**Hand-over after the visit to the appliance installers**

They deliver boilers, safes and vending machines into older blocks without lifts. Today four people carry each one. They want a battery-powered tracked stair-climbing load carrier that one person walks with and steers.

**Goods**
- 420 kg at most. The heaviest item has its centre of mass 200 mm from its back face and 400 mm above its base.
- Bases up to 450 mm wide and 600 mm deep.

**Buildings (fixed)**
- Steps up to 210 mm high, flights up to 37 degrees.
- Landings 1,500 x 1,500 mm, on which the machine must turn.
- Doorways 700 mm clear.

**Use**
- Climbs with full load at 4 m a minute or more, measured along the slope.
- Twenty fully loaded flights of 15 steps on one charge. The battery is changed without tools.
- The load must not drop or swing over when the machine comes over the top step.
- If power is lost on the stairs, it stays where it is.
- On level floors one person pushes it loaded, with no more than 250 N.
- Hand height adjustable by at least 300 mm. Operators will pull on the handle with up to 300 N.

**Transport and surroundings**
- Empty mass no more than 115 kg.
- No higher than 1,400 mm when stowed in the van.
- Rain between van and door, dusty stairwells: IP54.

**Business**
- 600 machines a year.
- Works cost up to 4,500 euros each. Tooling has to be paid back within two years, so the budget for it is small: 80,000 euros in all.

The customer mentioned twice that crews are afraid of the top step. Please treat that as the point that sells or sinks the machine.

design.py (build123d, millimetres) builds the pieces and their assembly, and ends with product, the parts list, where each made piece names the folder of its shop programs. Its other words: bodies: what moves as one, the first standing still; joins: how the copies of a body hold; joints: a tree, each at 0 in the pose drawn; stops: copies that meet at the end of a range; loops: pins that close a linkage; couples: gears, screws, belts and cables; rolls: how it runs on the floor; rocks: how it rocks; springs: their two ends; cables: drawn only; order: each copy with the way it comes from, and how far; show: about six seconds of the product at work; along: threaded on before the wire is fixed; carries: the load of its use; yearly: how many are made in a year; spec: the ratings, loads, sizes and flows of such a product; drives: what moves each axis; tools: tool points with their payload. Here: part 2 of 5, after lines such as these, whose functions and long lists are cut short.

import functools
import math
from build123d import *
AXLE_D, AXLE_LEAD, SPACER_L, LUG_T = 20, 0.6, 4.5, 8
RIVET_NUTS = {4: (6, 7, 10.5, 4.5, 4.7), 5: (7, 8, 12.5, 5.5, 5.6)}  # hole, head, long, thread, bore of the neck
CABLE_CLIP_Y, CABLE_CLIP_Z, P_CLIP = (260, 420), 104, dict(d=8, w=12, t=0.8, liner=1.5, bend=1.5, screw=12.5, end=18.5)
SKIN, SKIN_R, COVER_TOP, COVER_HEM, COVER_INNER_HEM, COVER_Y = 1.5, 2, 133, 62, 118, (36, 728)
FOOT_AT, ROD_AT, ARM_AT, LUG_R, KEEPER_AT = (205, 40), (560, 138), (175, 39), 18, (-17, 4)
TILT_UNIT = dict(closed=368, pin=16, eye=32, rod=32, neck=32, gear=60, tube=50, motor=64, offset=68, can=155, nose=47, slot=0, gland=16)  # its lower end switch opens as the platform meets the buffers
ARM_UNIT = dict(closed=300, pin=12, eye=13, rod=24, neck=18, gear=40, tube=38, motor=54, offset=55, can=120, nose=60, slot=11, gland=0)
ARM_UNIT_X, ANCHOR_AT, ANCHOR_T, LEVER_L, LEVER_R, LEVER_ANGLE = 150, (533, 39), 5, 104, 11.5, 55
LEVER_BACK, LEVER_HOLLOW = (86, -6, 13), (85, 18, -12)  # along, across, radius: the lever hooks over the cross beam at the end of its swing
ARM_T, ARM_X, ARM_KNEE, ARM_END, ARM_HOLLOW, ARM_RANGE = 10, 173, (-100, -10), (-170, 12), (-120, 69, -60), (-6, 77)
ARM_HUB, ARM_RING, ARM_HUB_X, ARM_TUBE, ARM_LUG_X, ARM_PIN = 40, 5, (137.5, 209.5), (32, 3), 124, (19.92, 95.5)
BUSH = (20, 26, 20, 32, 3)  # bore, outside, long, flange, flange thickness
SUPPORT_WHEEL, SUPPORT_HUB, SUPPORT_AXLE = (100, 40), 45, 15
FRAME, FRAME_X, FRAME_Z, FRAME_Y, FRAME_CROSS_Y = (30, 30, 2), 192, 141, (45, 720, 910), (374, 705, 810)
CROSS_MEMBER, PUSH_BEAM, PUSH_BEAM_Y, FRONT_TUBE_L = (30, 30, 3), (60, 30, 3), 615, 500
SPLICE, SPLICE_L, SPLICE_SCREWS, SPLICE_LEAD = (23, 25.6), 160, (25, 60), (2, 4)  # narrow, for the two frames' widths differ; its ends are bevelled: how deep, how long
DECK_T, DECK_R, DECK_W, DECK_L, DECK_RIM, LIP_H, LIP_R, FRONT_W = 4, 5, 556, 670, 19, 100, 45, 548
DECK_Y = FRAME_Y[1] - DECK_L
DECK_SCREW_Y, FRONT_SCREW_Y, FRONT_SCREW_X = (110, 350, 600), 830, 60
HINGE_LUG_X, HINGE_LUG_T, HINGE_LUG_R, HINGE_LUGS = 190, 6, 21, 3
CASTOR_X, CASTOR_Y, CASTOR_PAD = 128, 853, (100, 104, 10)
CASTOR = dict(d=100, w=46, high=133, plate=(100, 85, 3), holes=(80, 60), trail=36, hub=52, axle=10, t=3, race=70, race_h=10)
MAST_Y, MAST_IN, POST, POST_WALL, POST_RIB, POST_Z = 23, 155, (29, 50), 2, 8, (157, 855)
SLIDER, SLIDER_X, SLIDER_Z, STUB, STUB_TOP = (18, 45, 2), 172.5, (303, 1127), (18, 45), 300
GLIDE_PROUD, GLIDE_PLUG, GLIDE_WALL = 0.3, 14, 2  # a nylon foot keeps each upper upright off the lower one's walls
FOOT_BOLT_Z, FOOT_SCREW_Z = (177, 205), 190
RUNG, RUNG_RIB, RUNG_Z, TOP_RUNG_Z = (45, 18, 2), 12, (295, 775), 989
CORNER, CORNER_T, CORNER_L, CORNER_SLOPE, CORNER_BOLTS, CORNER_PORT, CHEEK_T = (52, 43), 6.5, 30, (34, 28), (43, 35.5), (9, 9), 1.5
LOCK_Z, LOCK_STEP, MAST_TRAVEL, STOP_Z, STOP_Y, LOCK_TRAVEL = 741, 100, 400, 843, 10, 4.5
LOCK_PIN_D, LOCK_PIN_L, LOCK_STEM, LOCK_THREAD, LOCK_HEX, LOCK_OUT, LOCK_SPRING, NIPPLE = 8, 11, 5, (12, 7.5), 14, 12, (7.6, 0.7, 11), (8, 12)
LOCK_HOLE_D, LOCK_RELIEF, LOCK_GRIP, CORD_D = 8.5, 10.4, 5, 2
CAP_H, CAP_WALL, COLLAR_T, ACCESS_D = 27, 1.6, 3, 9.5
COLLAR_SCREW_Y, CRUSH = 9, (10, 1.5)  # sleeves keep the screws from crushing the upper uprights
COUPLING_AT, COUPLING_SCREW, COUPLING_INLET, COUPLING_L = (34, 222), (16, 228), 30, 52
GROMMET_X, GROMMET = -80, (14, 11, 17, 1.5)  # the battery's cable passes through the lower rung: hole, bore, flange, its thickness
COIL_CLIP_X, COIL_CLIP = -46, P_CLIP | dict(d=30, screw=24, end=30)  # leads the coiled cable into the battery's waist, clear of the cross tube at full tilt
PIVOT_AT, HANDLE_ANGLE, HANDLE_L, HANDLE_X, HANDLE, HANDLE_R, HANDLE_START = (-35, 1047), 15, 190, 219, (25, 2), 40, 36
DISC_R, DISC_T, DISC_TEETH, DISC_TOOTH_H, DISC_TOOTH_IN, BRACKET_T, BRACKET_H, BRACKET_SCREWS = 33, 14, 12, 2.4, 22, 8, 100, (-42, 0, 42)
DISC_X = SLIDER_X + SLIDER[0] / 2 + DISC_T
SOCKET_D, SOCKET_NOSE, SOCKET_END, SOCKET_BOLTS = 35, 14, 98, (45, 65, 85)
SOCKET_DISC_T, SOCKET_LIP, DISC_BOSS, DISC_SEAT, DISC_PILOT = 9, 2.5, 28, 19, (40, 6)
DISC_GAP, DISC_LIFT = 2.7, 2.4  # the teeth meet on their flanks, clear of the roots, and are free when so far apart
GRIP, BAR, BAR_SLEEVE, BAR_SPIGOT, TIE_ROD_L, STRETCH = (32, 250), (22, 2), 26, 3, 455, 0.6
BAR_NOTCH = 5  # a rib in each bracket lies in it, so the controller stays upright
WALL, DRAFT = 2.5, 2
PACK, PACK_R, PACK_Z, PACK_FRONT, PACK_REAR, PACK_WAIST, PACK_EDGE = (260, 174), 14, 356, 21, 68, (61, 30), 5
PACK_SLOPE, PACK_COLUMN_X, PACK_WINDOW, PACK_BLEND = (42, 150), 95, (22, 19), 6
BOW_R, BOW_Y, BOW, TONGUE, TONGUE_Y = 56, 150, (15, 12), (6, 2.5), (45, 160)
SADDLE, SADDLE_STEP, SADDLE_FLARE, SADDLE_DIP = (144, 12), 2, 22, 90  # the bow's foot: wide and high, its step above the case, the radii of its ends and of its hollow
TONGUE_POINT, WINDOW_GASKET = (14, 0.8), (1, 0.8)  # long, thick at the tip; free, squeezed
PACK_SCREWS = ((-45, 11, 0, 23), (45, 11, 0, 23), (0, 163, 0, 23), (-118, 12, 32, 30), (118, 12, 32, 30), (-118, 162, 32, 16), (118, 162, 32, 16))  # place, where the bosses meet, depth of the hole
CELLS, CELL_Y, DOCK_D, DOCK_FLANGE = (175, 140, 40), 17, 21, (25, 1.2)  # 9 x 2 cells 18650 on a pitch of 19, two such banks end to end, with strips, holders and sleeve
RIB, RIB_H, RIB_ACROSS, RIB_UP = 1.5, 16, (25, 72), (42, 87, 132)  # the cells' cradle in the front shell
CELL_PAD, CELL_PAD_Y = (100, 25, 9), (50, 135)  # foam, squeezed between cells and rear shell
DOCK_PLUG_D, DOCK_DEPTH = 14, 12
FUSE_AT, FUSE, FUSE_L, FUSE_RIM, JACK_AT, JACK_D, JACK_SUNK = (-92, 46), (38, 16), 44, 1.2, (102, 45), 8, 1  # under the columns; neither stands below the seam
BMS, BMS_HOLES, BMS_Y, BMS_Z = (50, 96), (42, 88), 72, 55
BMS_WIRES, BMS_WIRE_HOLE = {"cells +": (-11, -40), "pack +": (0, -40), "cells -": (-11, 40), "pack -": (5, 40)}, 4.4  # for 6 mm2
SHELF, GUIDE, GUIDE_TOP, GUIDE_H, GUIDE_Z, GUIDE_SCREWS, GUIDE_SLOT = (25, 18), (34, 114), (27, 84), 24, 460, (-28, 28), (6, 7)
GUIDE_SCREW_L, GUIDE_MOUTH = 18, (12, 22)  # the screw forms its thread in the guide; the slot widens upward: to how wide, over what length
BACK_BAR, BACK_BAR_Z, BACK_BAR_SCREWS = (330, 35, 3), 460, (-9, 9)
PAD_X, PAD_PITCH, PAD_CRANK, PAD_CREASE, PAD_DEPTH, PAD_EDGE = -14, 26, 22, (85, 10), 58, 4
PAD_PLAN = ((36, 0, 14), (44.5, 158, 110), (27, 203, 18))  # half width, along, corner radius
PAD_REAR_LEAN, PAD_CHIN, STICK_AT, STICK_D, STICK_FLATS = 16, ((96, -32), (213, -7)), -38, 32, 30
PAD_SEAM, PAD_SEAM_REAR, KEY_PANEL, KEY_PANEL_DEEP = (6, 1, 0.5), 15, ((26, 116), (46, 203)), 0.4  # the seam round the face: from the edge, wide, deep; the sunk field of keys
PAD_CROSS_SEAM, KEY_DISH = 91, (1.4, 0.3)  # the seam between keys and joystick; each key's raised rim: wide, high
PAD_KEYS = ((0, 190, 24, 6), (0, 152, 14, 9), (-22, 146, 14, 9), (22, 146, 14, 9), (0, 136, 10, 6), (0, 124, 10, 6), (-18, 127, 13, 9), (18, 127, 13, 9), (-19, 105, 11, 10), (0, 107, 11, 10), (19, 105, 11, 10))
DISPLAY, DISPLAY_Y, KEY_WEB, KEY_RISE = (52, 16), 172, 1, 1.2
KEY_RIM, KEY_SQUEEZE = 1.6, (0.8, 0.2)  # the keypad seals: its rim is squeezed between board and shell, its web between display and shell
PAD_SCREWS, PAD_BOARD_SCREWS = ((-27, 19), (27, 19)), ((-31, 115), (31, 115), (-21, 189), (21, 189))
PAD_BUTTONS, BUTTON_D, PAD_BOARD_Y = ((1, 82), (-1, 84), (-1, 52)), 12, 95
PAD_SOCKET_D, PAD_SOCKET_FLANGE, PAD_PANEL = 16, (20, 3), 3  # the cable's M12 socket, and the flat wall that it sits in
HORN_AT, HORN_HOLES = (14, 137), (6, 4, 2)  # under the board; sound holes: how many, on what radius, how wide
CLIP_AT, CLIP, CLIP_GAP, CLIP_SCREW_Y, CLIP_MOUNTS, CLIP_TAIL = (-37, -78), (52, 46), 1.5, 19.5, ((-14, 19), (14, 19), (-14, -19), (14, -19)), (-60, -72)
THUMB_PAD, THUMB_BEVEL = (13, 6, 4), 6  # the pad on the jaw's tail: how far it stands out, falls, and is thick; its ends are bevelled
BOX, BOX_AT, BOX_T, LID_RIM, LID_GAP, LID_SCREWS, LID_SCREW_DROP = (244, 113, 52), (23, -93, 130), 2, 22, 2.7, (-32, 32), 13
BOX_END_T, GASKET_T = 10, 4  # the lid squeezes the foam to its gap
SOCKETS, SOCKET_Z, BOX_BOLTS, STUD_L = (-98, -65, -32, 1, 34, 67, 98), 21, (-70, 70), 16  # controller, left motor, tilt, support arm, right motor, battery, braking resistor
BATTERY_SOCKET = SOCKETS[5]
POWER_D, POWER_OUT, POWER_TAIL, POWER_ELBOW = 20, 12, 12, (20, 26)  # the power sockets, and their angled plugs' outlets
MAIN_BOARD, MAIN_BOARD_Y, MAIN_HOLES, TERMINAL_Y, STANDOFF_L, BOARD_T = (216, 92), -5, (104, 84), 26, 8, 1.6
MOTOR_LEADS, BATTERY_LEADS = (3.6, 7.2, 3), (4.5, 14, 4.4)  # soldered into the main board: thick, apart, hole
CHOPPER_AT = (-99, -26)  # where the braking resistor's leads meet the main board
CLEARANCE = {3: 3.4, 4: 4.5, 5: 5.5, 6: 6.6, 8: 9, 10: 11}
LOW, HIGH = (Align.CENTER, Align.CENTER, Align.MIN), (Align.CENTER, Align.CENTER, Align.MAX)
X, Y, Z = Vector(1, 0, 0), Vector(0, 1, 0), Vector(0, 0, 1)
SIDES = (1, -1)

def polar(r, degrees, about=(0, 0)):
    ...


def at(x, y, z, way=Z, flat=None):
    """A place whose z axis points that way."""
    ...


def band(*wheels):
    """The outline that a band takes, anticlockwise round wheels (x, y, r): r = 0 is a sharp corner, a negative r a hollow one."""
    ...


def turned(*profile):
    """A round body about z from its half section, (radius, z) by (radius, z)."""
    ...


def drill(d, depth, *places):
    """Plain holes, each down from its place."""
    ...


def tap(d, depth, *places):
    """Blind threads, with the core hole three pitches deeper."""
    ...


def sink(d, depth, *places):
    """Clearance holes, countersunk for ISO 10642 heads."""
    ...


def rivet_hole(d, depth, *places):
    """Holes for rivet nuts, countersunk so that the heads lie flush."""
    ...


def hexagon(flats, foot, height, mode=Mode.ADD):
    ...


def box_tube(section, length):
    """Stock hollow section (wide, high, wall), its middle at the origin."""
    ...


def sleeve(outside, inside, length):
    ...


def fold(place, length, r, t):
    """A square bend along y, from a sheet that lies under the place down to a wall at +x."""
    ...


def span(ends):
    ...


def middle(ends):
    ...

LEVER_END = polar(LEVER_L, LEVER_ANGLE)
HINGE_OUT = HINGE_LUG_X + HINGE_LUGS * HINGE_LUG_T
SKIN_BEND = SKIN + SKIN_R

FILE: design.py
# ---------------------------------------------------------------- control box


def pan(length, width, deep, r, t):
    """A sheet under z = 0 with its four edges folded down, and the corners relieved."""
    bend = r + t
    with BuildPart() as sheet:
        Box(length - 2 * bend, width - 2 * bend, t, align=HIGH)
        for k, (reach, run) in enumerate(((length, width), (width, length)) * 2):
            edge = Rot(0, 0, 90 * k) * Pos(reach / 2 - bend, 0, 0)
            add(fold(edge, run - 2 * bend - 2 * t, r, t))
            with Locations(edge * Pos(r + t / 2, 0, -bend)):
                Box(t, run - 2 * bend - 2 * t, t, align=HIGH)
            with Locations(edge * Pos(r + t / 2, 0, -bend - t)):
                Box(t, run - 2 * t - 0.6, deep - bend - t, align=HIGH)
    return sheet.part


MAIN_POSTS = [(k * MAIN_HOLES[0], MAIN_BOARD_Y + s * MAIN_HOLES[1] / 2) for k in (-1, 0, 1) for s in SIDES]
LID_SCREW_Z = BOX[2] + SKIN - LID_SCREW_DROP


def box_section(inset):
    """The control box seen from its end, so far within its outside."""
    bend, half = SKIN_R + BOX_T, BOX[1] / 2
    return band((bend - half, bend, bend - inset), (half - bend, bend, bend - inset), (half - inset, BOX[2], 0), (inset - half, BOX[2], 0))


def make_control_box():
    with BuildPart() as box:
        with BuildSketch(Plane.YZ):
            add(box_section(0))
            add(box_section(BOX_T), mode=Mode.SUBTRACT)
        extrude(amount=BOX[0] / 2, both=True)
        for k, x in enumerate(SOCKETS):
            drill((POWER_D if k else PAD_SOCKET_D) + 0.2, BOX_T, at(x, BOX[1] / 2, SOCKET_Z, Y))
        drill(5, BOX_T, *[(x, 0, BOX_T) for x in BOX_BOLTS])
        drill(4.2, BOX_T, *[(*post, BOX_T) for post in MAIN_POSTS])
    return box.part


def make_box_end():
    """Welded tight into the box; the lid's screws end blind in it."""
    with BuildPart() as end:
        extrude(box_section(BOX_T + 0.1), BOX_END_T)
        tap(4, 5.5, *[(y, LID_SCREW_Z, BOX_END_T) for y in LID_SCREWS])
    return end.part


def make_control_lid():
    with BuildPart() as lid:
        add(pan(BOX[0] + 2 * SKIN, BOX[1] + 2 * SKIN_BEND + 1, LID_RIM, SKIN_R, SKIN))
        drill(CLEARANCE[4], SKIN, *[at(s * (BOX[0] / 2 + SKIN), y, -LID_SCREW_DROP - LID_GAP, s * X) for s in SIDES for y in LID_SCREWS])
    return lid.part


def make_lid_gasket():
    with BuildPart() as gasket:
        with BuildSketch():
            Rectangle(BOX[0] - 2 * SKIN_R, BOX[1] + 1)
        extrude(amount=GASKET_T)
    return gasket.part


def board(outline, holes):
    with BuildPart() as laminate:
        extrude(outline, BOARD_T)
        drill(3.2, BOARD_T, *[(*hole, BOARD_T) for hole in holes])
    return laminate.part


LEADS = {x: BATTERY_LEADS if x == BATTERY_SOCKET else MOTOR_LEADS for x in SOCKETS[1:-1]}


def make_main_board():
    blank = board(RectangleRounded(*MAIN_BOARD, 3), [(x, y - MAIN_BOARD_Y) for x, y in MAIN_POSTS])
    with BuildPart() as laminate:
        add(blank)
        for x, (_, apart, hole) in LEADS.items():
            drill(hole, BOARD_T, *[(x + s * apart / 2, TERMINAL_Y - MAIN_BOARD_Y, BOARD_T) for s in SIDES])
        drill(MOTOR_LEADS[2], BOARD_T, *[(CHOPPER_AT[0] + s * MOTOR_LEADS[1] / 2, CHOPPER_AT[1] - MAIN_BOARD_Y, BOARD_T) for s in SIDES])
    return laminate.part


# ---------------------------------------------------------------- support arm


def make_arm_bar():
    with BuildPart() as bar:
        with BuildSketch():
            add(band((0, 0, ARM_HUB / 2 + ARM_RING), ARM_HOLLOW, (*ARM_END, 15), (*ARM_KNEE, ARM_TUBE[0] / 2 + ARM_RING)))
            Circle(ARM_HUB / 2 + 0.15, mode=Mode.SUBTRACT)
            with Locations(ARM_KNEE):
                Circle(ARM_TUBE[0] / 2 + 0.15, mode=Mode.SUBTRACT)
        extrude(amount=ARM_T)
        drill(SUPPORT_AXLE, ARM_T, (*ARM_END, ARM_T))
    return bar.part


def make_arm_lever():
    with BuildPart() as lever:
        with BuildSketch():
            add(band((0, 0, ARM_HUB / 2 + ARM_RING), LEVER_BACK, (LEVER_L, 0, LEVER_R), LEVER_HOLLOW), rotation=LEVER_ANGLE)
            Circle(ARM_HUB / 2 + 0.15, mode=Mode.SUBTRACT)
        extrude(amount=ARM_T)
        drill(ARM_UNIT["pin"], ARM_T, (*LEVER_END, ARM_T))
    return lever.part


def make_arm_hub():
    """Both hubs are bored in line after the arm is welded."""
    r, bore, end = ARM_HUB / 2, BUSH[1] / 2, span(ARM_HUB_X)
    return turned((bore, 0.5), (bore + 0.5, 0), (r, 0), (r, end), (bore + 0.5, end), (bore, end - 0.5))


ARM_TUBE_L = 2 * (ARM_X + ARM_T + 4)


def make_arm_tube():
    return sleeve(ARM_TUBE[0], ARM_TUBE[0] - 2 * ARM_TUBE[1], ARM_TUBE_L)


def make_arm_pin():
    r, long = ARM_PIN[0] / 2, ARM_PIN[1]
    with BuildPart() as pin:
        add(turned((0, 0), (r - 1, 0), (r, 1), (r, long - 1), (r - 1, long), (0, long)))
        tap(8, 16, at(0, 0, 0, -Z))  # for a puller
    return pin.part


WHEEL_AXLE_L = SUPPORT_HUB + ARM_T - 0.5


def make_wheel_axle():
    r = SUPPORT_AXLE / 2 - 0.02
    with BuildPart() as axle:
        add(turned((0, -4), (9.5, -4), (10, -3.5), (10, 0), (r, 0), (r, WHEEL_AXLE_L - 0.5), (r - 0.5, WHEEL_AXLE_L), (0, WHEEL_AXLE_L)))
        tap(10, 18, (0, 0, WHEEL_AXLE_L))
    return axle.part


# ---------------------------------------------------------------- platform

CROSS_L = 2 * FRAME_X - FRAME[0]
MAIN_RAIL_Y = (FRAME_Y[0] + FRAME[0], FRAME_Y[1])
FRONT_RAIL_Y = (FRAME_Y[1], FRAME_Y[2] - FRAME[0])


def frame_rail(ends, deck_screws, splice_screws):
    """Its z runs forward, its y down; the splice's screws go in from either side."""
    with BuildPart() as tube:
        add(box_tube(FRAME, span(ends)))
        rivet_hole(4, FRAME[2], *[at(0, -FRAME[1] / 2, y - middle(ends), -Y) for y in deck_screws])
        drill(CLEARANCE[6], FRAME[0], *[at(FRAME[0] / 2, 0, FRAME_Y[1] + y - middle(ends), X) for y in splice_screws])
    return tube.part


def make_frame_rail():
    return frame_rail(MAIN_RAIL_Y, DECK_SCREW_Y, [-y for y in SPLICE_SCREWS])


def make_front_rail():
    return frame_rail(FRONT_RAIL_Y, [FRONT_SCREW_Y], SPLICE_SCREWS)


def make_rear_tube():
    return box_tube(CROSS_MEMBER, 2 * (HINGE_OUT + 1))


def make_cross_member():
    return box_tube(CROSS_MEMBER, CROSS_L)


def make_push_beam():
    return box_tube(PUSH_BEAM, CROSS_L)


def make_front_tube():
    with BuildPart() as tube:
        add(box_tube(FRAME, FRONT_TUBE_L))
        rivet_hole(4, FRAME[2], *[at(0, FRAME[1] / 2, s * FRONT_SCREW_X, Y) for s in SIDES])
    return tube.part


def splice_section():
    with BuildSketch() as section:
        RectangleRounded(*SPLICE, 2)
    return section.sketch


def make_splice():
    (deep, long), half, end = SPLICE_LEAD, SPLICE[0] / 2, SPLICE_L / 2
    with BuildPart() as bar:
        extrude(splice_section(), end, both=True)
        with BuildSketch(Plane.XZ):
            Polygon((half, end - long), (half, end), (half - deep, end), align=None)
            mirror(about=Plane.YZ)
            mirror(about=Plane.XZ)
        extrude(amount=SPLICE[1], both=True, mode=Mode.SUBTRACT)
        tap(6, 14, *[at(half, 0, s * z, X) for s in SIDES for z in SPLICE_SCREWS])
    return bar.part


def make_hinge_lug():
    with BuildPart() as lug:
        extrude(band((0, 0, HINGE_LUG_R), (FRAME_Y[0], -11, 0), (FRAME_Y[0], 11, 0)), HINGE_LUG_T)
        Hole(BUSH[1] / 2)
    return lug.part


def make_rod_lug():
    reach, rise = PUSH_BEAM_Y - PUSH_BEAM[0] / 2 - ROD_AT[0], FRAME_Z - ROD_AT[1]
    with BuildPart() as lug:
        extrude(band((0, 0, 17), (reach, rise - 13, 0), (reach, rise + 11, 0)), LUG_T)
        Hole(TILT_UNIT["pin"] / 2)
    return lug.part


STUB_Z, STUB_Y = (FRAME_Z - FRAME[1] / 2, STUB_TOP), FRAME_Y[0] - STUB[1] / 2  # it bears on the upright's rear wall, and has room on the other three sides


def make_mast_stub():
    with BuildPart() as bar:
        with BuildSketch():
            RectangleRounded(*STUB, 1)
        extrude(amount=span(STUB_Z) / 2, both=True)
        drill(8.5, STUB[0], *[at(STUB[0] / 2, MAST_Y - STUB_Y, z - middle(STUB_Z), X) for z in FOOT_BOLT_Z])
        tap(5, 10, at(0, -STUB[1] / 2, FOOT_SCREW_Z - middle(STUB_Z), -Y))
    return bar.part


def make_castor_pad():
    with BuildPart() as pad:
        with BuildSketch():
            RectangleRounded(*CASTOR_PAD[:2], 6)
        extrude(amount=CASTOR_PAD[2])
        with GridLocations(*CASTOR["holes"], 2, 2):
            Hole(8 / 2)
    return pad.part


DECK_BEND = DECK_T + DECK_R
DECK_SCREWS = [(s * FRAME_X, y) for s in SIDES for y in DECK_SCREW_Y]
FRONT_SCREWS = [(s * x, y) for s in SIDES for x, y in ((FRAME_X, FRONT_SCREW_Y), (FRONT_SCREW_X, FRAME_Y[2] - FRAME[0] / 2))]


def deck_plate(width, ends, rim_ends, screws):
    """A plate under z = 0 with both side edges turned down."""
    with BuildPart() as plate:
        with Locations((0, middle(ends), 0)):
            Box(width - 2 * DECK_BEND, span(ends), DECK_T, align=HIGH)
        for s in SIDES:
            edge = Pos(s * (width / 2 - DECK_BEND), middle(rim_ends), 0) * Rot(0, 0, 90 - 90 * s)
            add(fold(edge, span(rim_ends), DECK_R, DECK_T))
            with Locations(edge * Pos(DECK_R + DECK_T / 2, 0, -DECK_BEND)):
                Box(DECK_T, span(rim_ends), DECK_RIM - DECK_BEND, align=HIGH)
        sink(4, DECK_T, *screws)
    return plate.part


def make_load_plate():
    root, wide = DECK_Y + DECK_BEND, DECK_W - 2 * DECK_BEND
    with BuildPart() as plate:
        add(deck_plate(DECK_W, (root, FRAME_Y[1]), (root + DECK_T, FRAME_Y[1]), DECK_SCREWS))
        add(fold(at(0, root, -DECK_T, -Z, -Y), wide, DECK_R, DECK_T))
        with BuildSketch(Plane.XZ.offset(-DECK_Y - DECK_T)) as lip:
            with Locations((0, DECK_R)):
                Rectangle(wide, LIP_H - DECK_R, align=(Align.CENTER, Align.MIN))
            fillet(lip.vertices().group_by(Axis.Y)[-1], LIP_R)
        extrude(amount=DECK_T)
    return plate.part


def make_front_plate():
    ends = (FRAME_Y[1] + 1, FRAME_Y[2])
    return deck_plate(FRONT_W, ends, ends, FRONT_SCREWS)


# ---------------------------------------------------------------- mast (uprights: x outward from the inner face, z as on the platform)

GUIDE_SCREW_Z = [GUIDE_Z + z for z in GUIDE_SCREWS]
SHELF_Z = PACK_Z - SHELF[1] / 2
CORNER_BOLT_Z = (RUNG_Z[0] - RUNG[1] / 2 - CORNER_BOLTS[1], RUNG_Z[1] + RUNG[1] / 2 + CORNER_BOLTS[1])
RIB_X = POST_RIB / 2
COLLAR_SCREWS = [(RIB_X, s * COLLAR_SCREW_Y) for s in SIDES]


def upright_section():
    with BuildSketch() as section:
        RectangleRounded(*POST, 2, align=(Align.MIN, Align.CENTER))
        with Locations((SLIDER_X - MAST_IN, 0)):
            RectangleRounded(POST[0] - POST_RIB - POST_WALL, POST[1] - 2 * POST_WALL, 1, mode=Mode.SUBTRACT)
    return section.sketch


def upright(side):
    with BuildPart() as post:
        extrude(upright_section().moved(Pos(0, 0, POST_Z[0])), span(POST_Z))
        drill(8.5, POST[0], *[at(0, 0, z, -X) for z in FOOT_BOLT_Z])
        drill(6, POST_RIB, *[at(0, 0, z, -X) for z in CORNER_BOLT_Z])
        drill(LOCK_THREAD[0], POST_RIB, at(0, 0, LOCK_Z, -X))
        drill(5, POST_RIB, at(0, STOP_Y, STOP_Z, -X))
        tap(3, 6, *[(*spot, POST_Z[1]) for spot in COLLAR_SCREWS])
        drill(ACCESS_D, POST_WALL, *[at(POST[0], 0, z, X) for z in (SHELF_Z, *GUIDE_SCREW_Z)])  # the sunk screws go in through these
        sink(4, POST_RIB, *[at(POST_RIB, 0, z, X) for z in (SHELF_Z, *GUIDE_SCREW_Z)])
        drill(CLEARANCE[5], POST_WALL, at(SLIDER_X - MAST_IN, -side * POST[1] / 2, FOOT_SCREW_Z, -side * Y))
        tap(4, 9, *[at(RIB_X, side * POST[1] / 2, BACK_BAR_Z + z, side * Y) for z in BACK_BAR_SCREWS])
        if side < 0:
            drill(4, POST_RIB, at(0, MAST_Y - COUPLING_SCREW[0], COUPLING_SCREW[1], -X))
    return post.part


def make_right_upright():
    return upright(1)


def make_left_upright():
    return upright(-1)


LOCK_HOLE_Z = [LOCK_Z - z for z in range(0, MAST_TRAVEL + 1, LOCK_STEP)]
STOP_SLOT = (MAST_TRAVEL + 5, 5.5)


def make_upper_upright():
    inner = -SLIDER[0] / 2
    with BuildPart() as post:
        with Locations((0, 0, middle(SLIDER_Z))):
            add(box_tube(SLIDER, span(SLIDER_Z)))
        drill(LOCK_HOLE_D, SLIDER[2], *[at(inner, 0, z, -X) for z in LOCK_HOLE_Z])
        drill(CLEARANCE[6], SLIDER[0], *[at(inner, 0, z, -X) for z in (TOP_RUNG_Z, *[PIVOT_AT[1] + z for z in BRACKET_SCREWS])])
        drill(CRUSH[0] + 0.2, SLIDER[2], at(-inner, 0, TOP_RUNG_Z, X), *[at(inner, 0, PIVOT_AT[1] + z, -X) for z in BRACKET_SCREWS])
        with BuildSketch(Plane((inner, STOP_Y, STOP_Z - MAST_TRAVEL / 2), x_dir=Z, z_dir=X)):
            SlotOverall(*STOP_SLOT)
        extrude(amount=SLIDER[2], mode=Mode.SUBTRACT)
    return post.part


def make_mast_glide():
    """Its plug is pressed into the upper upright's foot."""
    with BuildPart() as glide:
        with BuildSketch():
            RectangleRounded(SLIDER[0] + 2 * GLIDE_PROUD, SLIDER[1] + 2 * GLIDE_PROUD, 3)
        extrude(amount=STUB_TOP - SLIDER_Z[0])
        chamfer(glide.edges().group_by(Axis.Z)[0], 0.8)
        with BuildSketch():
            RectangleRounded(SLIDER[0] - 2 * SLIDER[2] + 0.08, SLIDER[1] - 2 * SLIDER[2] + 0.08, 1.2)
        extrude(amount=GLIDE_PLUG, taper=0.5)
        with BuildSketch(Plane.XY.offset(GLIDE_PLUG)):
            Rectangle(SLIDER[0] - 2 * (SLIDER[2] + GLIDE_WALL) - 0.6, SLIDER[1] - 2 * (SLIDER[2] + GLIDE_WALL) - 0.6)
        extrude(amount=-GLIDE_PLUG, taper=1, mode=Mode.SUBTRACT)
    return glide.part


CRUSH_PROUD = 0.5
CRUSH_L = SLIDER[0] - SLIDER[2] + CRUSH_PROUD


def make_crush_sleeve():
    return sleeve(CRUSH[0], CRUSH[0] - 2 * CRUSH[1], CRUSH_L)


def rung_section():
    w, h, wall = RUNG
    with BuildSketch() as section:
        RectangleRounded(w, h, 1.5)
        with GridLocations(0, h, 1, 2):
            RectangleRounded(8, 2, 0.6, mode=Mode.SUBTRACT)
        with GridLocations((w + RUNG_RIB) / 2 - wall, 0, 2, 1):
            RectangleRounded((w - RUNG_RIB) / 2 - wall, h - 2 * wall, 1.5, mode=Mode.SUBTRACT)
    return section.sketch


def make_rung():
    with BuildPart() as rung:
        extrude(rung_section(), MAST_IN, both=True)
        drill(6, RUNG[1], *[at(0, RUNG[1] / 2, s * (MAST_IN - CORNER_BOLTS[0]), Y) for s in SIDES])
    return rung.part


def make_lower_rung():
    with BuildPart() as rung:
        add(make_rung())
        drill(GROMMET[0], RUNG[1], at(0, RUNG[1] / 2, GROMMET_X, Y))
        rivet_hole(5, RUNG[2], at(-RUNG[0] / 2, 0, COIL_CLIP_X + COIL_CLIP["screw"], -X))
    return rung.part


SLIDER_IN = SLIDER_X - SLIDER[0] / 2


def make_top_rung():
    with BuildPart() as rung:
        extrude(rung_section(), SLIDER_IN, both=True)
        tap(6, 20, *[at(0, 0, s * SLIDER_IN, s * Z) for s in SIDES])
    return rung.part


def corner_outline():
    (run, rise), (foot, head), t = CORNER, CORNER_SLOPE, CORNER_T
    with BuildSketch() as outline:
        Polygon((0, 0), (run, 0), (run, t), (foot, t), (t, head), (t, rise), (0, rise), align=None)
        fillet(outline.vertices(), 1)
    return outline.sketch


def corner_section():
    with BuildSketch() as section:
        add(corner_outline())
        add(band((17, 6, 1.5), (27, 6, 1.5), (16, 14.5, 1.5)), mode=Mode.SUBTRACT)
    return section.sketch


def make_corner_bracket():
    with BuildPart() as bracket:
        extrude(corner_section(), CORNER_L / 2, both=True)
        drill(CLEARANCE[6], CORNER_T, at(CORNER_BOLTS[0], CORNER_T, 0, Y), at(CORNER_T, CORNER_BOLTS[1], 0, X))
        drill(4, CORNER_L, (*CORNER_PORT, CORNER_L / 2))
    return bracket.part


def make_corner_cheek():
    with BuildPart() as cheek:
        extrude(corner_outline(), CHEEK_T)
        drill(CLEARANCE[4], CHEEK_T, (*CORNER_PORT, CHEEK_T))
    return cheek.part


def make_mast_collar():
    with BuildPart() as collar:
        with BuildSketch():
            with Locations((POST[0] / 2, 0)):
                RectangleRounded(POST[0] + 1, POST[1] + 1, 2)
            with Locations((SLIDER_X - MAST_IN, 0)):
                RectangleRounded(SLIDER[0] + 0.4, SLIDER[1] + 0.4, 3, mode=Mode.SUBTRACT)
        extrude(amount=COLLAR_T)
        sink(3, COLLAR_T, *[(*spot, COLLAR_T) for spot in COLLAR_SCREWS])
    return collar.part


def cap_body(inset):
    """The cap is stretched over the upright's end."""
    with BuildPart() as body:
        with BuildSketch():
            RectangleRounded(SLIDER[0] + 2 * (CAP_WALL - inset) - 0.2, SLIDER[1] + 2 * (CAP_WALL - inset) - 0.2, 3 + CAP_WALL - inset)
        extrude(amount=CAP_H - inset, taper=0.6)
        if not inset:
            fillet(body.edges().group_by(Axis.Z)[-1], 1.5)
    return body.part


def make_mast_cap():
    with BuildPart() as cap:
        add(cap_body(0))
        add(cap_body(CAP_WALL), mode=Mode.SUBTRACT)
    return cap.part


LOCK_FLOOR = LOCK_OUT - 2  # the spring's seat in the lock body


def make_lock_body():
    """Its z points to the mast's middle, from the upright's inner face."""
    (thread, deep), bore, stem = LOCK_THREAD, LOCK_PIN_D / 2 + 0.05, LOCK_STEM / 2 + 0.1
    with BuildPart() as body:
        with BuildSketch():
            RegularPolygon(LOCK_HEX / 2, 6, major_radius=False)
        extrude(amount=4)
        neck, barrel = LOCK_RELIEF / 2, bore + 1.45
        add(turned((0, -deep), (thread / 2 - 0.8, -deep), (thread / 2, 0.8 - deep), (thread / 2, -2.5), (neck, -2.5), (neck, 0), (barrel, 0), (barrel, LOCK_OUT - 0.5), (barrel - 0.5, LOCK_OUT), (0, LOCK_OUT)))
        add(turned((0, -deep), (bore, -deep), (bore, LOCK_FLOOR), (stem, LOCK_FLOOR), (stem, LOCK_OUT), (0, LOCK_OUT)), mode=Mode.SUBTRACT)
    return body.part


LOCK_NECK = LOCK_FLOOR - LOCK_SPRING[2]  # where the spring bears on the pin
LOCK_TAIL = LOCK_OUT + LOCK_GRIP


def make_lock_pin():
    r, tip, stop = LOCK_PIN_D / 2, LOCK_NECK - LOCK_PIN_L, LOCK_FLOOR - LOCK_TRAVEL
    return turned((0, tip), (r - 0.8, tip), (r, tip + 0.8), (r, LOCK_NECK), (r - 1, LOCK_NECK), (r - 1, stop), (LOCK_STEM / 2, stop), (LOCK_STEM / 2, LOCK_TAIL - 0.4), (LOCK_STEM / 2 - 0.4, LOCK_TAIL), (0, LOCK_TAIL))


def make_lock_spring():
    return sleeve(LOCK_SPRING[0], LOCK_SPRING[0] - 2 * LOCK_SPRING[1], LOCK_SPRING[2])


def make_cord_nipple():
    """Crimped on the pin's stem at one end, and on the cord at the other."""
    r, end, cord = NIPPLE[0] / 2, NIPPLE[1], CORD_D / 2 + 0.1
    return turned((LOCK_STEM / 2, 0), (r, 0), (r, end - 1), (r - 1, end), (cord, end), (cord, LOCK_GRIP + 0.5), (LOCK_STEM / 2, LOCK_GRIP + 0.5))


# ---------------------------------------------------------------- handle


def disc_teeth(root, way):
    """The ring of teeth that stands on a disc's face at z = root."""
    step, slope = 360 / DISC_TEETH, 0.12  # over the gap between the discs, a flank leans by this part of the pitch
    with BuildPart() as tooth:
        for r in (DISC_TOOTH_IN - 2, DISC_R + 1):
            foot, crest = (r * math.tan(math.radians(step * (0.25 + slope * (0.5 - z / DISC_GAP)))) for z in (0, DISC_TOOTH_H))
            with BuildSketch(Plane.YZ.offset(r)):
                Polygon((-foot, root), (foot, root), (crest, root + way * DISC_TOOTH_H), (-crest, root + way * DISC_TOOTH_H), align=None)
        loft()
    with BuildPart() as ring:
        with PolarLocations(0, DISC_TEETH):
            add(tooth.part)
        with Locations((0, 0, root - DISC_T / 2)):
            add(sleeve(2 * DISC_R, 2 * DISC_TOOTH_IN, DISC_T), mode=Mode.INTERSECT)
    return ring.part


BRACKET_REACH = MAST_Y - PIVOT_AT[0]


def make_handle_bracket():
    with BuildPart() as bracket:
        with BuildSketch() as outline:
            with Locations((BRACKET_REACH, 0)):
                RectangleRounded(SLIDER[1] - 7, BRACKET_H, 12)
            Rectangle(BRACKET_REACH, 1.5 * DISC_R, align=(Align.MIN, Align.CENTER))
            fillet([v for v in outline.vertices() if v.X > 1 and abs(v.Y) < DISC_R], 6)
        extrude(amount=BRACKET_T)
        Cylinder(DISC_R, DISC_T, align=LOW)
        add(disc_teeth(DISC_T, 1))
        with Locations((0, 0, DISC_T)):
            Cylinder(DISC_PILOT[0] / 2, DISC_PILOT[1], align=HIGH, mode=Mode.SUBTRACT)
        Cylinder(BAR[0] / 2 + 0.25, BAR_SPIGOT, align=LOW, mode=Mode.SUBTRACT)
        with Locations(at(BAR[0] / 2 + 1, 0, BAR_SPIGOT, X)):
            Cylinder(BAR_NOTCH / 2 - 0.25, BAR[1] + 2, align=HIGH)
        Hole(CLEARANCE[8] / 2)
        drill(6, BRACKET_T, *[(BRACKET_REACH, y, BRACKET_T) for y in BRACKET_SCREWS])
    return bracket.part


SOCKET_AXIS = HANDLE_X - DISC_X
SOCKET_FLAT = SOCKET_D / 2 - 1  # the bolts' seats


def make_handle_socket():
    """Barrel and toothed disc are one casting; the clamp presses on the boss."""
    r = SOCKET_D / 2
    with BuildSketch() as half:
        Polygon((SOCKET_NOSE, 0), (SOCKET_END, 0), (SOCKET_END, r), (SOCKET_NOSE, r), align=None)
        fillet(half.vertices().sort_by_distance((0, r, 0))[0], 13)
        fillet(half.vertices().sort_by_distance((SOCKET_END, r, 0))[0], SOCKET_LIP)
    with BuildPart() as socket:
        revolve(half.sketch.moved(Pos(0, 0, SOCKET_AXIS)), Axis((0, 0, SOCKET_AXIS), X))
        with BuildSketch(Plane.XY.offset(SOCKET_DISC_T)):
            add(half.sketch)
            mirror(about=Plane.XZ)
            Circle(DISC_R, mode=Mode.INTERSECT)
        extrude(amount=SOCKET_AXIS - SOCKET_DISC_T)
        Box(4 * SOCKET_END, 2 * SOCKET_FLAT, 4 * SOCKET_END, mode=Mode.INTERSECT)
        with BuildSketch(Plane.XY.offset(SOCKET_DISC_T)):
            add(band((0, 0, DISC_BOSS / 2), (SOCKET_NOSE + 8, -11, 0), (SOCKET_NOSE + 8, 11, 0)))
        extrude(amount=DISC_SEAT - SOCKET_DISC_T)
        with Locations((0, 0, DISC_GAP)):
            Cylinder(DISC_R, SOCKET_DISC_T - DISC_GAP, align=LOW)
        add(disc_teeth(DISC_GAP, -1))
        with Locations((0, 0, 1 - DISC_PILOT[1])):
            add(sleeve(DISC_PILOT[0] - 0.6, DISC_PILOT[0] - 8, DISC_PILOT[1] - 1 + DISC_GAP))
        drill(CLEARANCE[8], DISC_SEAT, (0, 0, DISC_SEAT))
        drill(HANDLE[0] + 0.4, SOCKET_END - HANDLE_START, at(SOCKET_END, 0, SOCKET_AXIS, X))
        drill(CLEARANCE[5], SOCKET_D, *[at(x, r, SOCKET_AXIS, Y) for x in SOCKET_BOLTS])
    return socket.part

def make_handle():
    """Its legs run along y from the pivot's line."""
    with BuildPart() as handle:
        with BuildLine() as path:
            FilletPolyline((HANDLE_X, HANDLE_START + 1), (HANDLE_X, HANDLE_L), (-HANDLE_X, HANDLE_L), (-HANDLE_X, HANDLE_START + 1), radius=HANDLE_R)
        with BuildSketch(Plane((HANDLE_X, HANDLE_START + 1, 0), z_dir=Y)):
            Circle(HANDLE[0] / 2)
            Circle(HANDLE[0] / 2 - HANDLE[1], mode=Mode.SUBTRACT)
        sweep(path=path.line)
        drill(CLEARANCE[5], 2 * HANDLE[0], *[(s * HANDLE_X, y, HANDLE[0]) for s in SIDES for y in SOCKET_BOLTS])
    return handle.part


def make_grip():
    return sleeve(GRIP[0], HANDLE[0] - STRETCH, GRIP[1])


BAR_L = 2 * (DISC_X - DISC_T + BAR_SPIGOT)
BAR_SLEEVE_L = BAR_L - 2 * BAR_SPIGOT - 1


def make_pivot_bar():
    with BuildPart() as bar:
        add(sleeve(BAR[0], BAR[0] - 2 * BAR[1], BAR_L))
        drill(BAR_NOTCH, 2 * BAR[1], *[at(BAR[0] / 2, 0, z, X) for z in (0, BAR_L)])
    return bar.part


def make_bar_sleeve():
    return sleeve(BAR_SLEEVE, BAR[0] - STRETCH, BAR_SLEEVE_L)


# ---------------------------------------------------------------- battery and its holder


def lean(height):
    return height * math.tan(math.radians(DRAFT))


PACK_PANEL_ANGLE = math.degrees(math.atan2(PACK_REAR - PACK_SLOPE[0], PACK[1] - PACK_SLOPE[1]))
PACK_PANEL = Pos(0, (PACK[1] + PACK_SLOPE[1]) / 2, (PACK_REAR + PACK_SLOPE[0]) / 2) * Rot(-PACK_PANEL_ANGLE, 0, 0)  # the columns' sloping tops


def bow_saddle(inset):
    """The bow's feet flare out into a low step on the case."""
    (wide, high), step = SADDLE, PACK[1] + SADDLE_STEP
    with BuildPart() as saddle:
        with BuildSketch():
            with Locations((0, PACK[1] - inset)):
                Rectangle(wide - 2 * inset, 2 * high)
            with Locations(*[(s * wide / 2, step + SADDLE_FLARE) for s in SIDES]):
                Circle(SADDLE_FLARE + inset, mode=Mode.SUBTRACT)
            with Locations((0, step + SADDLE_DIP)):
                Circle(SADDLE_DIP + inset, mode=Mode.SUBTRACT)
        extrude(amount=BOW[1] - 1 - inset, taper=DRAFT)
        if not inset:
            fillet(saddle.edges().group_by(Axis.Z)[-1], SADDLE_STEP - 0.5)
    return saddle.part


@functools.cache
def pack_body(inset, side):
    """The battery's outside, or what lies so far within it: side 1 is the rear half, with the two columns."""
    deep = (PACK_REAR if side > 0 else PACK_FRONT) - inset
    with BuildPart() as body:
        with BuildSketch():
            with Locations((0, PACK[1] / 2)):
                RectangleRounded(PACK[0] - 2 * inset, PACK[1] - 2 * inset, PACK_R - inset)
        extrude(amount=deep, taper=DRAFT)
        if side > 0:
            with BuildSketch(Plane.XZ) as hollow:
                waist, floor = PACK_WAIST[0] + inset, PACK_WAIST[1] - inset
                Polygon((-waist, floor), (waist, floor), (waist + 5, floor + 50), (-waist - 5, floor + 50), align=None)
                fillet(hollow.vertices().group_by(Axis.Y)[0], PACK_BLEND + inset)
            extrude(amount=2 * PACK[1], both=True, mode=Mode.SUBTRACT)
            split(bisect_by=Plane(PACK_PANEL * Pos(0, 0, -inset)), keep=Keep.BOTTOM)
        fillet([e for e in body.edges() if is_corner(body.part, e) and e.center().Z > 1], PACK_EDGE - inset)
        with BuildSketch(Plane.YZ.shift_origin((0, BOW_Y, 0))) as bow:
            half, high = BOW[0] / 2 - inset, BOW[1] - inset
            Polygon((BOW_R - half, 0), (BOW_R + half, 0), (BOW_R + half - lean(high), high), (BOW_R - half + lean(high), high), align=None)
            fillet(bow.vertices().group_by(Axis.Y)[-1], PACK_EDGE + 1 - inset)
        revolve(bow.sketch.rotate(Axis((0, BOW_Y, 0), Z), -75), Axis((0, BOW_Y, 0), Z), 150)
        add(bow_saddle(inset))
        if side < 0:
            mirror(about=Plane.XY, mode=Mode.REPLACE)
    return body.part


def is_corner(solid, edge):
    """Whether the two faces at an edge meet at an angle."""
    normals = [face.normal_at(edge.position_at(0.5)) for face in solid.faces() if any(edge.is_same(e) for e in face.edges())]
    return len(normals) == 2 and normals[0].get_angle(normals[1]) > 5


def bosses(room, d, foot, way, spots):
    """Screw bosses that stand from the level foot to the shell's wall, thickening by their draft."""
    with BuildPart() as posts:
        with Locations(*[at(x, y, foot, way * Z) for x, y in spots]):
            Cone(d / 2, d / 2 + 0.7, 70, align=LOW)
        add(room, mode=Mode.INTERSECT)
    return posts.part


def cored(d, depth, *places):
    """Moulded holes, each down from its place and narrowing by the core pin's draft."""
    with Locations(*places):
        Cone(d / 2 - 0.011 * depth, d / 2, depth, align=HIGH, mode=Mode.SUBTRACT)


def pack_shell(side):
    with BuildPart() as shell:
        with BuildSketch():
            with Locations((0, middle(TONGUE_Y))):
                RectangleRounded(PACK[0] + 2 * TONGUE[0], span(TONGUE_Y), 4)
        extrude(amount=side * TONGUE[1])
        with BuildSketch(Plane.YZ):
            foot, (long, tip) = TONGUE_Y[0], TONGUE_POINT
            Polygon(*[(foot, side * tip), (foot + long, side * TONGUE[1]), (foot, side * TONGUE[1])][::side], align=None)
        extrude(amount=PACK[0], both=True, mode=Mode.SUBTRACT)
        add(pack_body(0, side))
        add(pack_body(WALL, side), mode=Mode.SUBTRACT)
        drill(DOCK_D + 0.2, 2 * WALL, at(0, -1, 0, -Y))
        drill(DOCK_FLANGE[0] + 0.4, DOCK_FLANGE[1], at(0, 0, 0, -Y))
    return shell.part


BMS_POSTS = [(PACK_COLUMN_X + s * BMS_HOLES[0] / 2, BMS_Y + k * BMS_HOLES[1] / 2) for s in SIDES for k in SIDES]
PACK_SEAT = 3  # the front shell's bosses, under the screws' heads


def make_battery_rear_shell():
    with BuildPart() as shell:
        add(pack_shell(1))
        for x, y, z, deep in PACK_SCREWS:
            add(bosses(pack_body(WALL / 2, 1), 6.4, z, 1, [(x, y)]))
            cored(2.85, deep, at(x, y, z, -Z))
        add(bosses(pack_body(WALL / 2, 1), 5.8, BMS_Z + BOARD_T, 1, BMS_POSTS))
        cored(2.3, 8.6, *[at(x, y, BMS_Z + BOARD_T, -Z) for x, y in BMS_POSTS])
        with Locations(*[PACK_PANEL * Pos(s * PACK_COLUMN_X, 0, 0) for s in SIDES]):
            Box(*PACK_WINDOW, 2 * WALL + 1, mode=Mode.SUBTRACT)
        with Locations(at(FUSE_AT[0], 0, FUSE_AT[1], -Y, X)):
            Box(*FUSE, 2 * WALL + 1, align=HIGH, mode=Mode.SUBTRACT)
        drill(JACK_D + 0.4, 2 * WALL + 1, at(JACK_AT[0], 0, JACK_AT[1], -Y))
        drill(JACK_D + 2.6, lean(JACK_AT[1]) + JACK_SUNK, at(JACK_AT[0], 0, JACK_AT[1], -Y))
    return shell.part


def cradle():
    """Ribs from the front shell's rim to all four sides of the cell block."""
    with BuildPart() as ribs:
        with BuildSketch(Plane.XY.offset(WALL - PACK_FRONT - 1)):
            with Locations(*[(s * x, PACK[1] / 2) for s in SIDES for x in RIB_ACROSS]):
                Rectangle(RIB, PACK[1])
            with Locations(*[(0, y) for y in RIB_UP]):
                Rectangle(PACK[0], RIB)
            with Locations((0, CELL_Y + CELLS[1] / 2)):
                Rectangle(CELLS[0] + 0.2, CELLS[1] + 0.2, mode=Mode.SUBTRACT)
        extrude(amount=RIB_H, taper=0.7)
        add(pack_body(WALL / 2, -1), mode=Mode.INTERSECT)
    return ribs.part


def make_cell_pad():
    with BuildPart() as pad:
        Box(*CELL_PAD, align=HIGH)
    return pad.part


def make_battery_front_shell():
    with BuildPart() as shell:
        add(pack_shell(-1))
        add(cradle())
        for x, y, z, _ in PACK_SCREWS:
            reach = PACK_FRONT + z - PACK_SEAT
            with Locations(at(x, y, z, -Z)):
                Cone(5.3, 5.3 + 0.011 * reach, reach + PACK_SEAT - WALL / 2, align=LOW)
            cored(7.2 + 0.022 * reach, reach, at(x, y, -PACK_FRONT, -Z))
            drill(3.8, PACK_SEAT, (x, y, z))
    return shell.part


def make_battery_board():
    blank = board(RectangleRounded(*BMS, 2), [(x - PACK_COLUMN_X, y - BMS_Y) for x, y in BMS_POSTS])
    with BuildPart() as laminate:
        add(blank)
        drill(BMS_WIRE_HOLE, BOARD_T, *[(*pad, BOARD_T) for pad in BMS_WIRES.values()])
    return laminate.part


def make_battery_shelf():
    with BuildPart() as shelf:
        Box(*SHELF, 2 * MAST_IN)
        tap(4, 12, *[at(0, 0, s * MAST_IN, s * Z) for s in SIDES])
        drill(DOCK_PLUG_D, SHELF[1], at(0, SHELF[1] / 2, 0, Y))
        drill(5, SHELF[0] / 2, at(SHELF[0] / 2, 0, 0, X))  # for the plug's set screw
    return shelf.part


@functools.cache
def guide_body(inset):
    with BuildPart() as body:
        for z, size in ((0, GUIDE), (GUIDE_H - inset, GUIDE_TOP)):
            with BuildSketch(Plane.XY.offset(z)):
                RectangleRounded(size[0] - 2 * inset, size[1] - 2.4 * inset, 6 - inset)
        loft(ruled=True)
        with BuildSketch(Plane.XY.offset(GUIDE_H - GUIDE_SLOT[1] - inset)):
            half, mouth, top = GUIDE_SLOT[0] / 2 + inset, GUIDE_MOUTH[0] / 2 + inset, -GUIDE_TOP[1] / 2
            flank = [(mouth, -GUIDE[1]), (mouth, top), (half, top + GUIDE_MOUTH[1]), (half, GUIDE[1])]
            Polygon(*flank, *[(-x, y) for x, y in reversed(flank)], align=None)
        extrude(amount=GUIDE_H / 2, taper=-DRAFT, mode=Mode.SUBTRACT)
    return body.part


def make_battery_guide():
    with BuildPart() as guide:
        add(guide_body(0))
        add(guide_body(WALL), mode=Mode.SUBTRACT)
        add(bosses(guide_body(WALL / 2), 9, 0, 1, [(0, y) for y in GUIDE_SCREWS]))
        cored(3.25, 13, *[at(0, y, 0, -Z) for y in GUIDE_SCREWS])
    return guide.part


BACK_BAR_HOLES = [(s * (MAST_IN + RIB_X), z) for s in SIDES for z in BACK_BAR_SCREWS]


def make_back_bar():
    with BuildPart() as bar:
        with BuildSketch():
            RectangleRounded(*BACK_BAR[:2], 3)
            with Locations(*BACK_BAR_HOLES):
                Circle(CLEARANCE[4] / 2, mode=Mode.SUBTRACT)
        extrude(amount=BACK_BAR[2])
    return bar.part


# ---------------------------------------------------------------- hand controller

STICK_DECK = Pos(0, *PAD_CREASE) * Rot(-PAD_CRANK, 0, 0)  # the face that carries the joystick
PAD_FACE = PAD_CREASE[1]
PAD_SEAT = 2  # the lower shell's bosses, under the screws' heads


def pad_plan(inset, rear=0):
    """The controller seen from above, so far within its outline, its rear end so much shorter."""
    corners = [(x, y + rear * (y == 0), r) for x, y, r in PAD_PLAN]
    corners += [(-x, y, r) for x, y, r in reversed(corners)]
    with BuildSketch() as plan:
        Polygon(*[c[:2] for c in corners], align=None)
        for x, y, r in corners:
            fillet(plan.vertices().sort_by_distance((x, y, 0))[0], r)
        if inset:
            offset(amount=-inset)
    return plan.face()


@functools.cache
def pad_body(inset, side):
    """The controller's outside, or what lies so far within it: side 1 is the upper half."""
    if side > 0:
        high, line = 48, [polar(100, 180 - PAD_CRANK, PAD_CREASE), PAD_CREASE, (PAD_PLAN[-1][1] + 10, PAD_FACE)]
    else:
        heel = (STICK_DECK * Pos(0, -90, -PAD_DEPTH)).position
        high, line = -52, [(heel.Y, heel.Z), polar(98, -PAD_CRANK, (heel.Y, heel.Z)), *PAD_CHIN]
    with BuildSketch(Plane.YZ) as beyond:
        Polygon(*[*line, (line[-1][0], 2 * high), (line[0][0], 2 * high)][::side], align=None)
        fillet([v for v in beyond.vertices() if line[0][0] + 1 < v.X < line[-1][0] - 1], 14)
        if inset:
            offset(amount=inset)
    with BuildPart() as body:
        loft([pad_plan(inset), pad_plan(inset + lean(abs(high)), PAD_REAR_LEAN * (side > 0)).moved(Pos(0, 0, high))], ruled=True)
        extrude(beyond.sketch, PAD_PLAN[1][0] + 5, both=True, mode=Mode.SUBTRACT)
        if not inset:
            fillet([e for e in body.edges() if abs(e.center().Z) > 1 and is_corner(body.part, e)], PAD_EDGE)
    return body.part


def pad_half_width(y):
    (rear, _, _), (wide, far, _) = PAD_PLAN[:2]
    return rear + (wide - rear) * y / far


PAD_FLARE = math.degrees(math.atan2(PAD_PLAN[1][0] - PAD_PLAN[0][0], PAD_PLAN[1][1]))
BUTTON_PLACES = [at(s * pad_half_width(y), y, 0, (*polar(s, -s * PAD_FLARE), 0)) for s, y in PAD_BUTTONS]
PAD_BOSS_R, PAD_BOSS_L = PAD_SOCKET_FLANGE[0] / 2 + WALL, 7  # round the socket


def pad_shell(side):
    with BuildPart() as shell:
        add(pad_body(0, side))
        with Locations(at(0, -PAD_PANEL, 0, Y)):
            Cone(PAD_BOSS_R, PAD_BOSS_R + 0.5, PAD_PANEL + PAD_BOSS_L, align=LOW)
        split(bisect_by=Plane.XY, keep=Keep.TOP if side > 0 else Keep.BOTTOM)
        add(pad_body(WALL, side), mode=Mode.SUBTRACT)
        drill(BUTTON_D + 0.2, 2 * WALL, *[p * Pos(0, 0, 1) for p in BUTTON_PLACES])
        drill(PAD_SOCKET_D + 0.2, PAD_PANEL, at(0, 0, 0, Y))
        drill(PAD_SOCKET_FLANGE[0] + 1, PAD_BOSS_L, at(0, 0, 0, -Y))
    return shell.part


def key_outlines(play):
    with BuildSketch() as keys:
        for x, y, w, h in PAD_KEYS:
            with Locations((x, y)):
                if y > DISPLAY_Y:
                    SlotOverall(w + play, h + play)
                else:
                    Ellipse((w + play) / 2, (h + play) / 2)
    return keys.sketch


def stick_hole():
    """Square to the deck; its two flats keep the joystick from turning."""
    with BuildPart() as hole:
        with BuildSketch(Plane(STICK_DECK * Pos(0, STICK_AT, 0))):
            Circle(STICK_D / 2 + 0.15)
            Rectangle(STICK_FLATS + 0.3, 2 * STICK_D, mode=Mode.INTERSECT)
        extrude(amount=-WALL)
    return hole.part


def pad_seam():
    edge, wide, deep = PAD_SEAM
    with BuildPart() as seam:
        with BuildSketch():
            with Locations((0, PAD_CROSS_SEAM)):
                Rectangle(2 * pad_half_width(PAD_CROSS_SEAM) - 2 * edge - wide, wide)
            add(pad_plan(edge, PAD_SEAM_REAR) - pad_plan(edge + wide, PAD_SEAM_REAR))
        extrude(amount=PAD_DEPTH)
        add(pad_body(0, 1).moved(Pos(0, 0, -deep)), mode=Mode.SUBTRACT)
    return seam.part


def make_controller_upper_shell():
    with BuildPart() as shell:
        add(pad_shell(1))
        add(bosses(pad_body(WALL - 0.4, 1), 5.8, 0, 1, PAD_SCREWS + PAD_BOARD_SCREWS))
        cored(2.3, 7.5, *[at(x, y, 0, -Z) for x, y in PAD_BOARD_SCREWS])
        cored(2.3, 12, *[at(x, y, 0, -Z) for x, y in PAD_SCREWS])
        add([stick_hole(), pad_seam()], mode=Mode.SUBTRACT)
        with BuildSketch(Plane.XY.offset(PAD_FACE)):
            Polygon(*KEY_PANEL, *[(-x, y) for x, y in reversed(KEY_PANEL)], align=None)
            add(pad_plan(PAD_SEAM[0] + PAD_SEAM[1] / 2), mode=Mode.INTERSECT)
        extrude(amount=-KEY_PANEL_DEEP, mode=Mode.SUBTRACT)
        with BuildSketch(Plane.XY.offset(PAD_FACE)):
            add(key_outlines(0.5))
            with Locations((0, DISPLAY_Y)):
                RectangleRounded(DISPLAY[0] + 0.4, DISPLAY[1] + 0.4, 2)
        extrude(amount=-WALL, mode=Mode.SUBTRACT)
    return shell.part


CLIP_PLACE = STICK_DECK * Pos(0, *CLIP_AT)  # on the pivot bar's axis
CLIP_H = -CLIP_AT[1] - PAD_DEPTH


def make_controller_lower_shell():
    with BuildPart() as shell:
        add(pad_shell(-1))
        for spots, top in ((PAD_SCREWS, 0), (PAD_BOARD_SCREWS, -BOARD_T)):
            add(bosses(pad_body(WALL - 0.4, -1), 9.4, top, -1, spots))
            cored(6.6, 30, *[at(x, y, top - PAD_SEAT - 30, -Z) for x, y in spots])
            drill(3.2, PAD_SEAT, *[(x, y, top) for x, y in spots])
        count, ring, d = HORN_HOLES
        drill(d, PAD_DEPTH, *[polar(ring, 360 * k / count, HORN_AT) for k in range(count)])
        drill(5.6, 4 * WALL, *[(CLIP_PLACE * Pos(x, y, CLIP_H + WALL / 2)).position + 2 * WALL * Z for x, y in CLIP_MOUNTS])
    return shell.part


KEY_FOOT = 2.25  # 0.2 over the board's switches


def keypad_outline(inset):
    with BuildSketch() as outline:
        with Locations((0, PAD_BOARD_Y + 0.5 + inset)):
            RectangleRounded(68 - 2 * inset, 110, 8 - inset, align=(Align.CENTER, Align.MIN))
        add(pad_plan(WALL + 1.2 + inset), mode=Mode.INTERSECT)
        for x, y in PAD_BOARD_SCREWS:
            with Locations((1.2 * x, y)):
                SlotCenterToCenter(0.4 * abs(x), 6.6 + 2 * inset, mode=Mode.SUBTRACT)
    return outline.sketch


def make_keypad():
    under = PAD_FACE - WALL
    with BuildPart() as pad:
        extrude(keypad_outline(0).moved(Pos(0, 0, under)), -under - KEY_SQUEEZE[0])
        extrude(keypad_outline(KEY_RIM).moved(Pos(0, 0, under - KEY_WEB)), -under, mode=Mode.SUBTRACT)
        with BuildSketch(Plane.XY.offset(under)):
            with Locations((0, DISPLAY_Y)):
                RectangleRounded(DISPLAY[0] + 0.4, DISPLAY[1] + 0.4, 2)
        extrude(amount=-KEY_WEB, mode=Mode.SUBTRACT)
        extrude(key_outlines(0).moved(Pos(0, 0, under)), WALL + KEY_RISE)
        fillet(pad.edges().group_by(Axis.Z)[-1], 0.8)
        extrude(key_outlines(-2 * KEY_DISH[0]).moved(Pos(0, 0, PAD_FACE + KEY_RISE)), -KEY_DISH[1], mode=Mode.SUBTRACT)
        with Locations(*[(x, y, KEY_FOOT) for x, y, *_ in PAD_KEYS]):
            Cone(1.5, 2, under - KEY_WEB - KEY_FOOT, align=LOW)
    return pad.part


def make_controller_board():
    with BuildSketch() as outline:
        add(pad_plan(WALL + 1))
        split(bisect_by=Plane.XZ.offset(-PAD_BOARD_Y), keep=Keep.BOTTOM)
    return board(outline.sketch, PAD_BOARD_SCREWS)


THUMB_ROOT = (CLIP_TAIL[0] + 8, CLIP_TAIL[1] + 25)
THUMB_X = THUMB_ROOT[0] - THUMB_PAD[0]


def clip_section(side):
    """The clip's saddle (1), or its jaw with the tail to hold it by."""
    half, (tail_y, tail_z) = CLIP[0] / 2, CLIP_TAIL
    with BuildSketch() as section:
        if side > 0:
            Polygon((-half, CLIP_GAP / 2), (half, CLIP_GAP / 2), (half, CLIP_H), (-half, CLIP_H), align=None)
        else:
            root, (out, fall, thick) = THUMB_ROOT, THUMB_PAD
            pad = [root, (root[0] - out, root[1] - fall), (root[0] - out, root[1] - fall - thick), (tail_y + 3, tail_z + 12)]
            Polygon((half, -CLIP_GAP / 2), (-half - 8, -CLIP_GAP / 2), *pad, (tail_y - 4, tail_z + 3), (tail_y, tail_z), (tail_y + 10, tail_z + 12), (-half - 5, 2 - CLIP_H), (half, 2 - CLIP_H), align=None)
        fillet(section.vertices(), 1.5)
        Circle(BAR_SLEEVE / 2 - 0.2, mode=Mode.SUBTRACT)
    return section.sketch


def make_clip_saddle():
    with BuildPart() as saddle:
        extrude(clip_section(1), CLIP[1] / 2, both=True)
        drill(5, CLIP_H, *[at(s * CLIP_SCREW_Y, CLIP_H, 0, Y) for s in SIDES])
        drill(4, CLIP_H, *[at(y, CLIP_H, x, Y) for x, y in CLIP_MOUNTS])
    return saddle.part


def make_clip_jaw():
    with BuildPart() as jaw:
        extrude(clip_section(-1), CLIP[1] / 2, both=True)
        with BuildSketch(Plane.XZ):
            Polygon((THUMB_X, CLIP[1] / 2 - THUMB_BEVEL), (THUMB_X + THUMB_BEVEL, CLIP[1] / 2), (THUMB_X, CLIP[1] / 2), align=None)
            mirror(about=Plane.XZ)
        extrude(amount=CLIP_TAIL[1], both=True, mode=Mode.SUBTRACT)
        drill(CLEARANCE[5], CLIP_H, *[at(s * CLIP_SCREW_Y, 0, 0, Y) for s in SIDES])
    return jaw.part


# ---------------------------------------------------------------- bought parts

HEADS = {  # across, high, key
    "ISO4762": {4: (7, 4, 3), 5: (8.5, 5, 4), 8: (13, 8, 6)},
    "ISO7380": {4: (7.6, 2.2, 2.5), 5: (9.5, 2.75, 3), 6: (10.5, 3.3, 4), 8: (14, 4.4, 5)},
    "ISO10642": {3: (6.72, 1.86, 2), 4: (8.96, 2.48, 2.5), 5: (11.2, 3.1, 3), 6: (13.44, 3.72, 4), 8: (17.92, 4.96, 5)},
    "ISO4017": {6: (10, 4, 0), 8: (13, 5.3, 0), 10: (16, 6.4, 0)},
    "ISO7045": {3: (5.6, 2.4, 0), 4: (8, 3.1, 0)},
    "TAPPING": {2.9: (5.5, 2.4, 0), 3.5: (6.6, 2.9, 0)},
    "ISO4026": {5: (5, 0, 2.5)},
}


def make_screw(standard, d, length):
    (across, high, key), r = HEADS[standard][d], d / 2
    shank = [(0, -length), (0.1 * d, -length), (r, 0.8 * d - length)] if standard == "TAPPING" else [(0, -length), (0.8 * r, -length), (r, 0.1 * d - length)]
    top = 0 if standard == "ISO10642" else high
    with BuildPart() as screw:
        if standard == "ISO10642":
            add(turned(*shank, (r, -high), (across / 2, 0), (0, 0)))
        else:
            add(turned(*shank, (r, 0), (0, 0)))
        if standard == "ISO4017":
            hexagon(across, 0, high)
        elif standard == "ISO4762":
            add(turned((0, 0), (across / 2, 0), (across / 2, high - 0.4), (across / 2 - 0.4, high), (0, high)))
        elif top:
            rim, crown = (0.15 * high, 0.2 * across) if key else (0.45 * high, 0.3 * across)
            with BuildSketch(Plane.XZ):
                with BuildLine():
                    Polyline((crown, high), (0, high), (0, 0), (across / 2, 0), (across / 2, rim))
                    RadiusArc((crown, high), (across / 2, rim), 0.6 * across)
                make_face()
            revolve(axis=Axis.Z)
        if key:
            hexagon(key, top, -0.4 * d, Mode.SUBTRACT)
        elif standard != "ISO4017":
            with Locations((0, 0, high)), PolarLocations(0, 2, angular_range=180):
                Box(0.5 * across, 0.2 * d, 0.6 * high, align=HIGH, mode=Mode.SUBTRACT)
    return screw.part


def make_nut(d, flats, high, collar=0):
    with BuildPart() as nut:
        hexagon(flats, 0, high)
        if collar:
            with Locations((0, 0, high)):
                Cone(0.47 * flats, 0.4 * flats, collar, align=LOW)
        Hole(d / 2)
    return nut.part


def make_rivet_nut(d):
    """Drawn before its neck is folded behind the wall"""
    hole, head, long, thread, neck = RIVET_NUTS[d]
    r = hole / 2
    return turned((d / 2, -long), (r - 0.4, -long), (r, 0.4 - long), (r, r - head / 2), (head / 2, 0), (neck / 2, 0), (neck / 2, thread - long), (d / 2, thread - long))


def make_standoff():
    """Blind; the head that sinks into the sheet is left off"""
    return turned((0, 0), (2.1, 0), (2.1, STANDOFF_L), (1.5, STANDOFF_L), (1.5, STANDOFF_L - 4), (0, STANDOFF_L - 4))


CLIP_AXIS, COIL_AXIS = (size["d"] / 2 + size["liner"] + size["t"] for size in (P_CLIP, COIL_CLIP))  # the cable's, over the foot
CLIP_LEGS = 2 * P_CLIP["t"] + 0.2
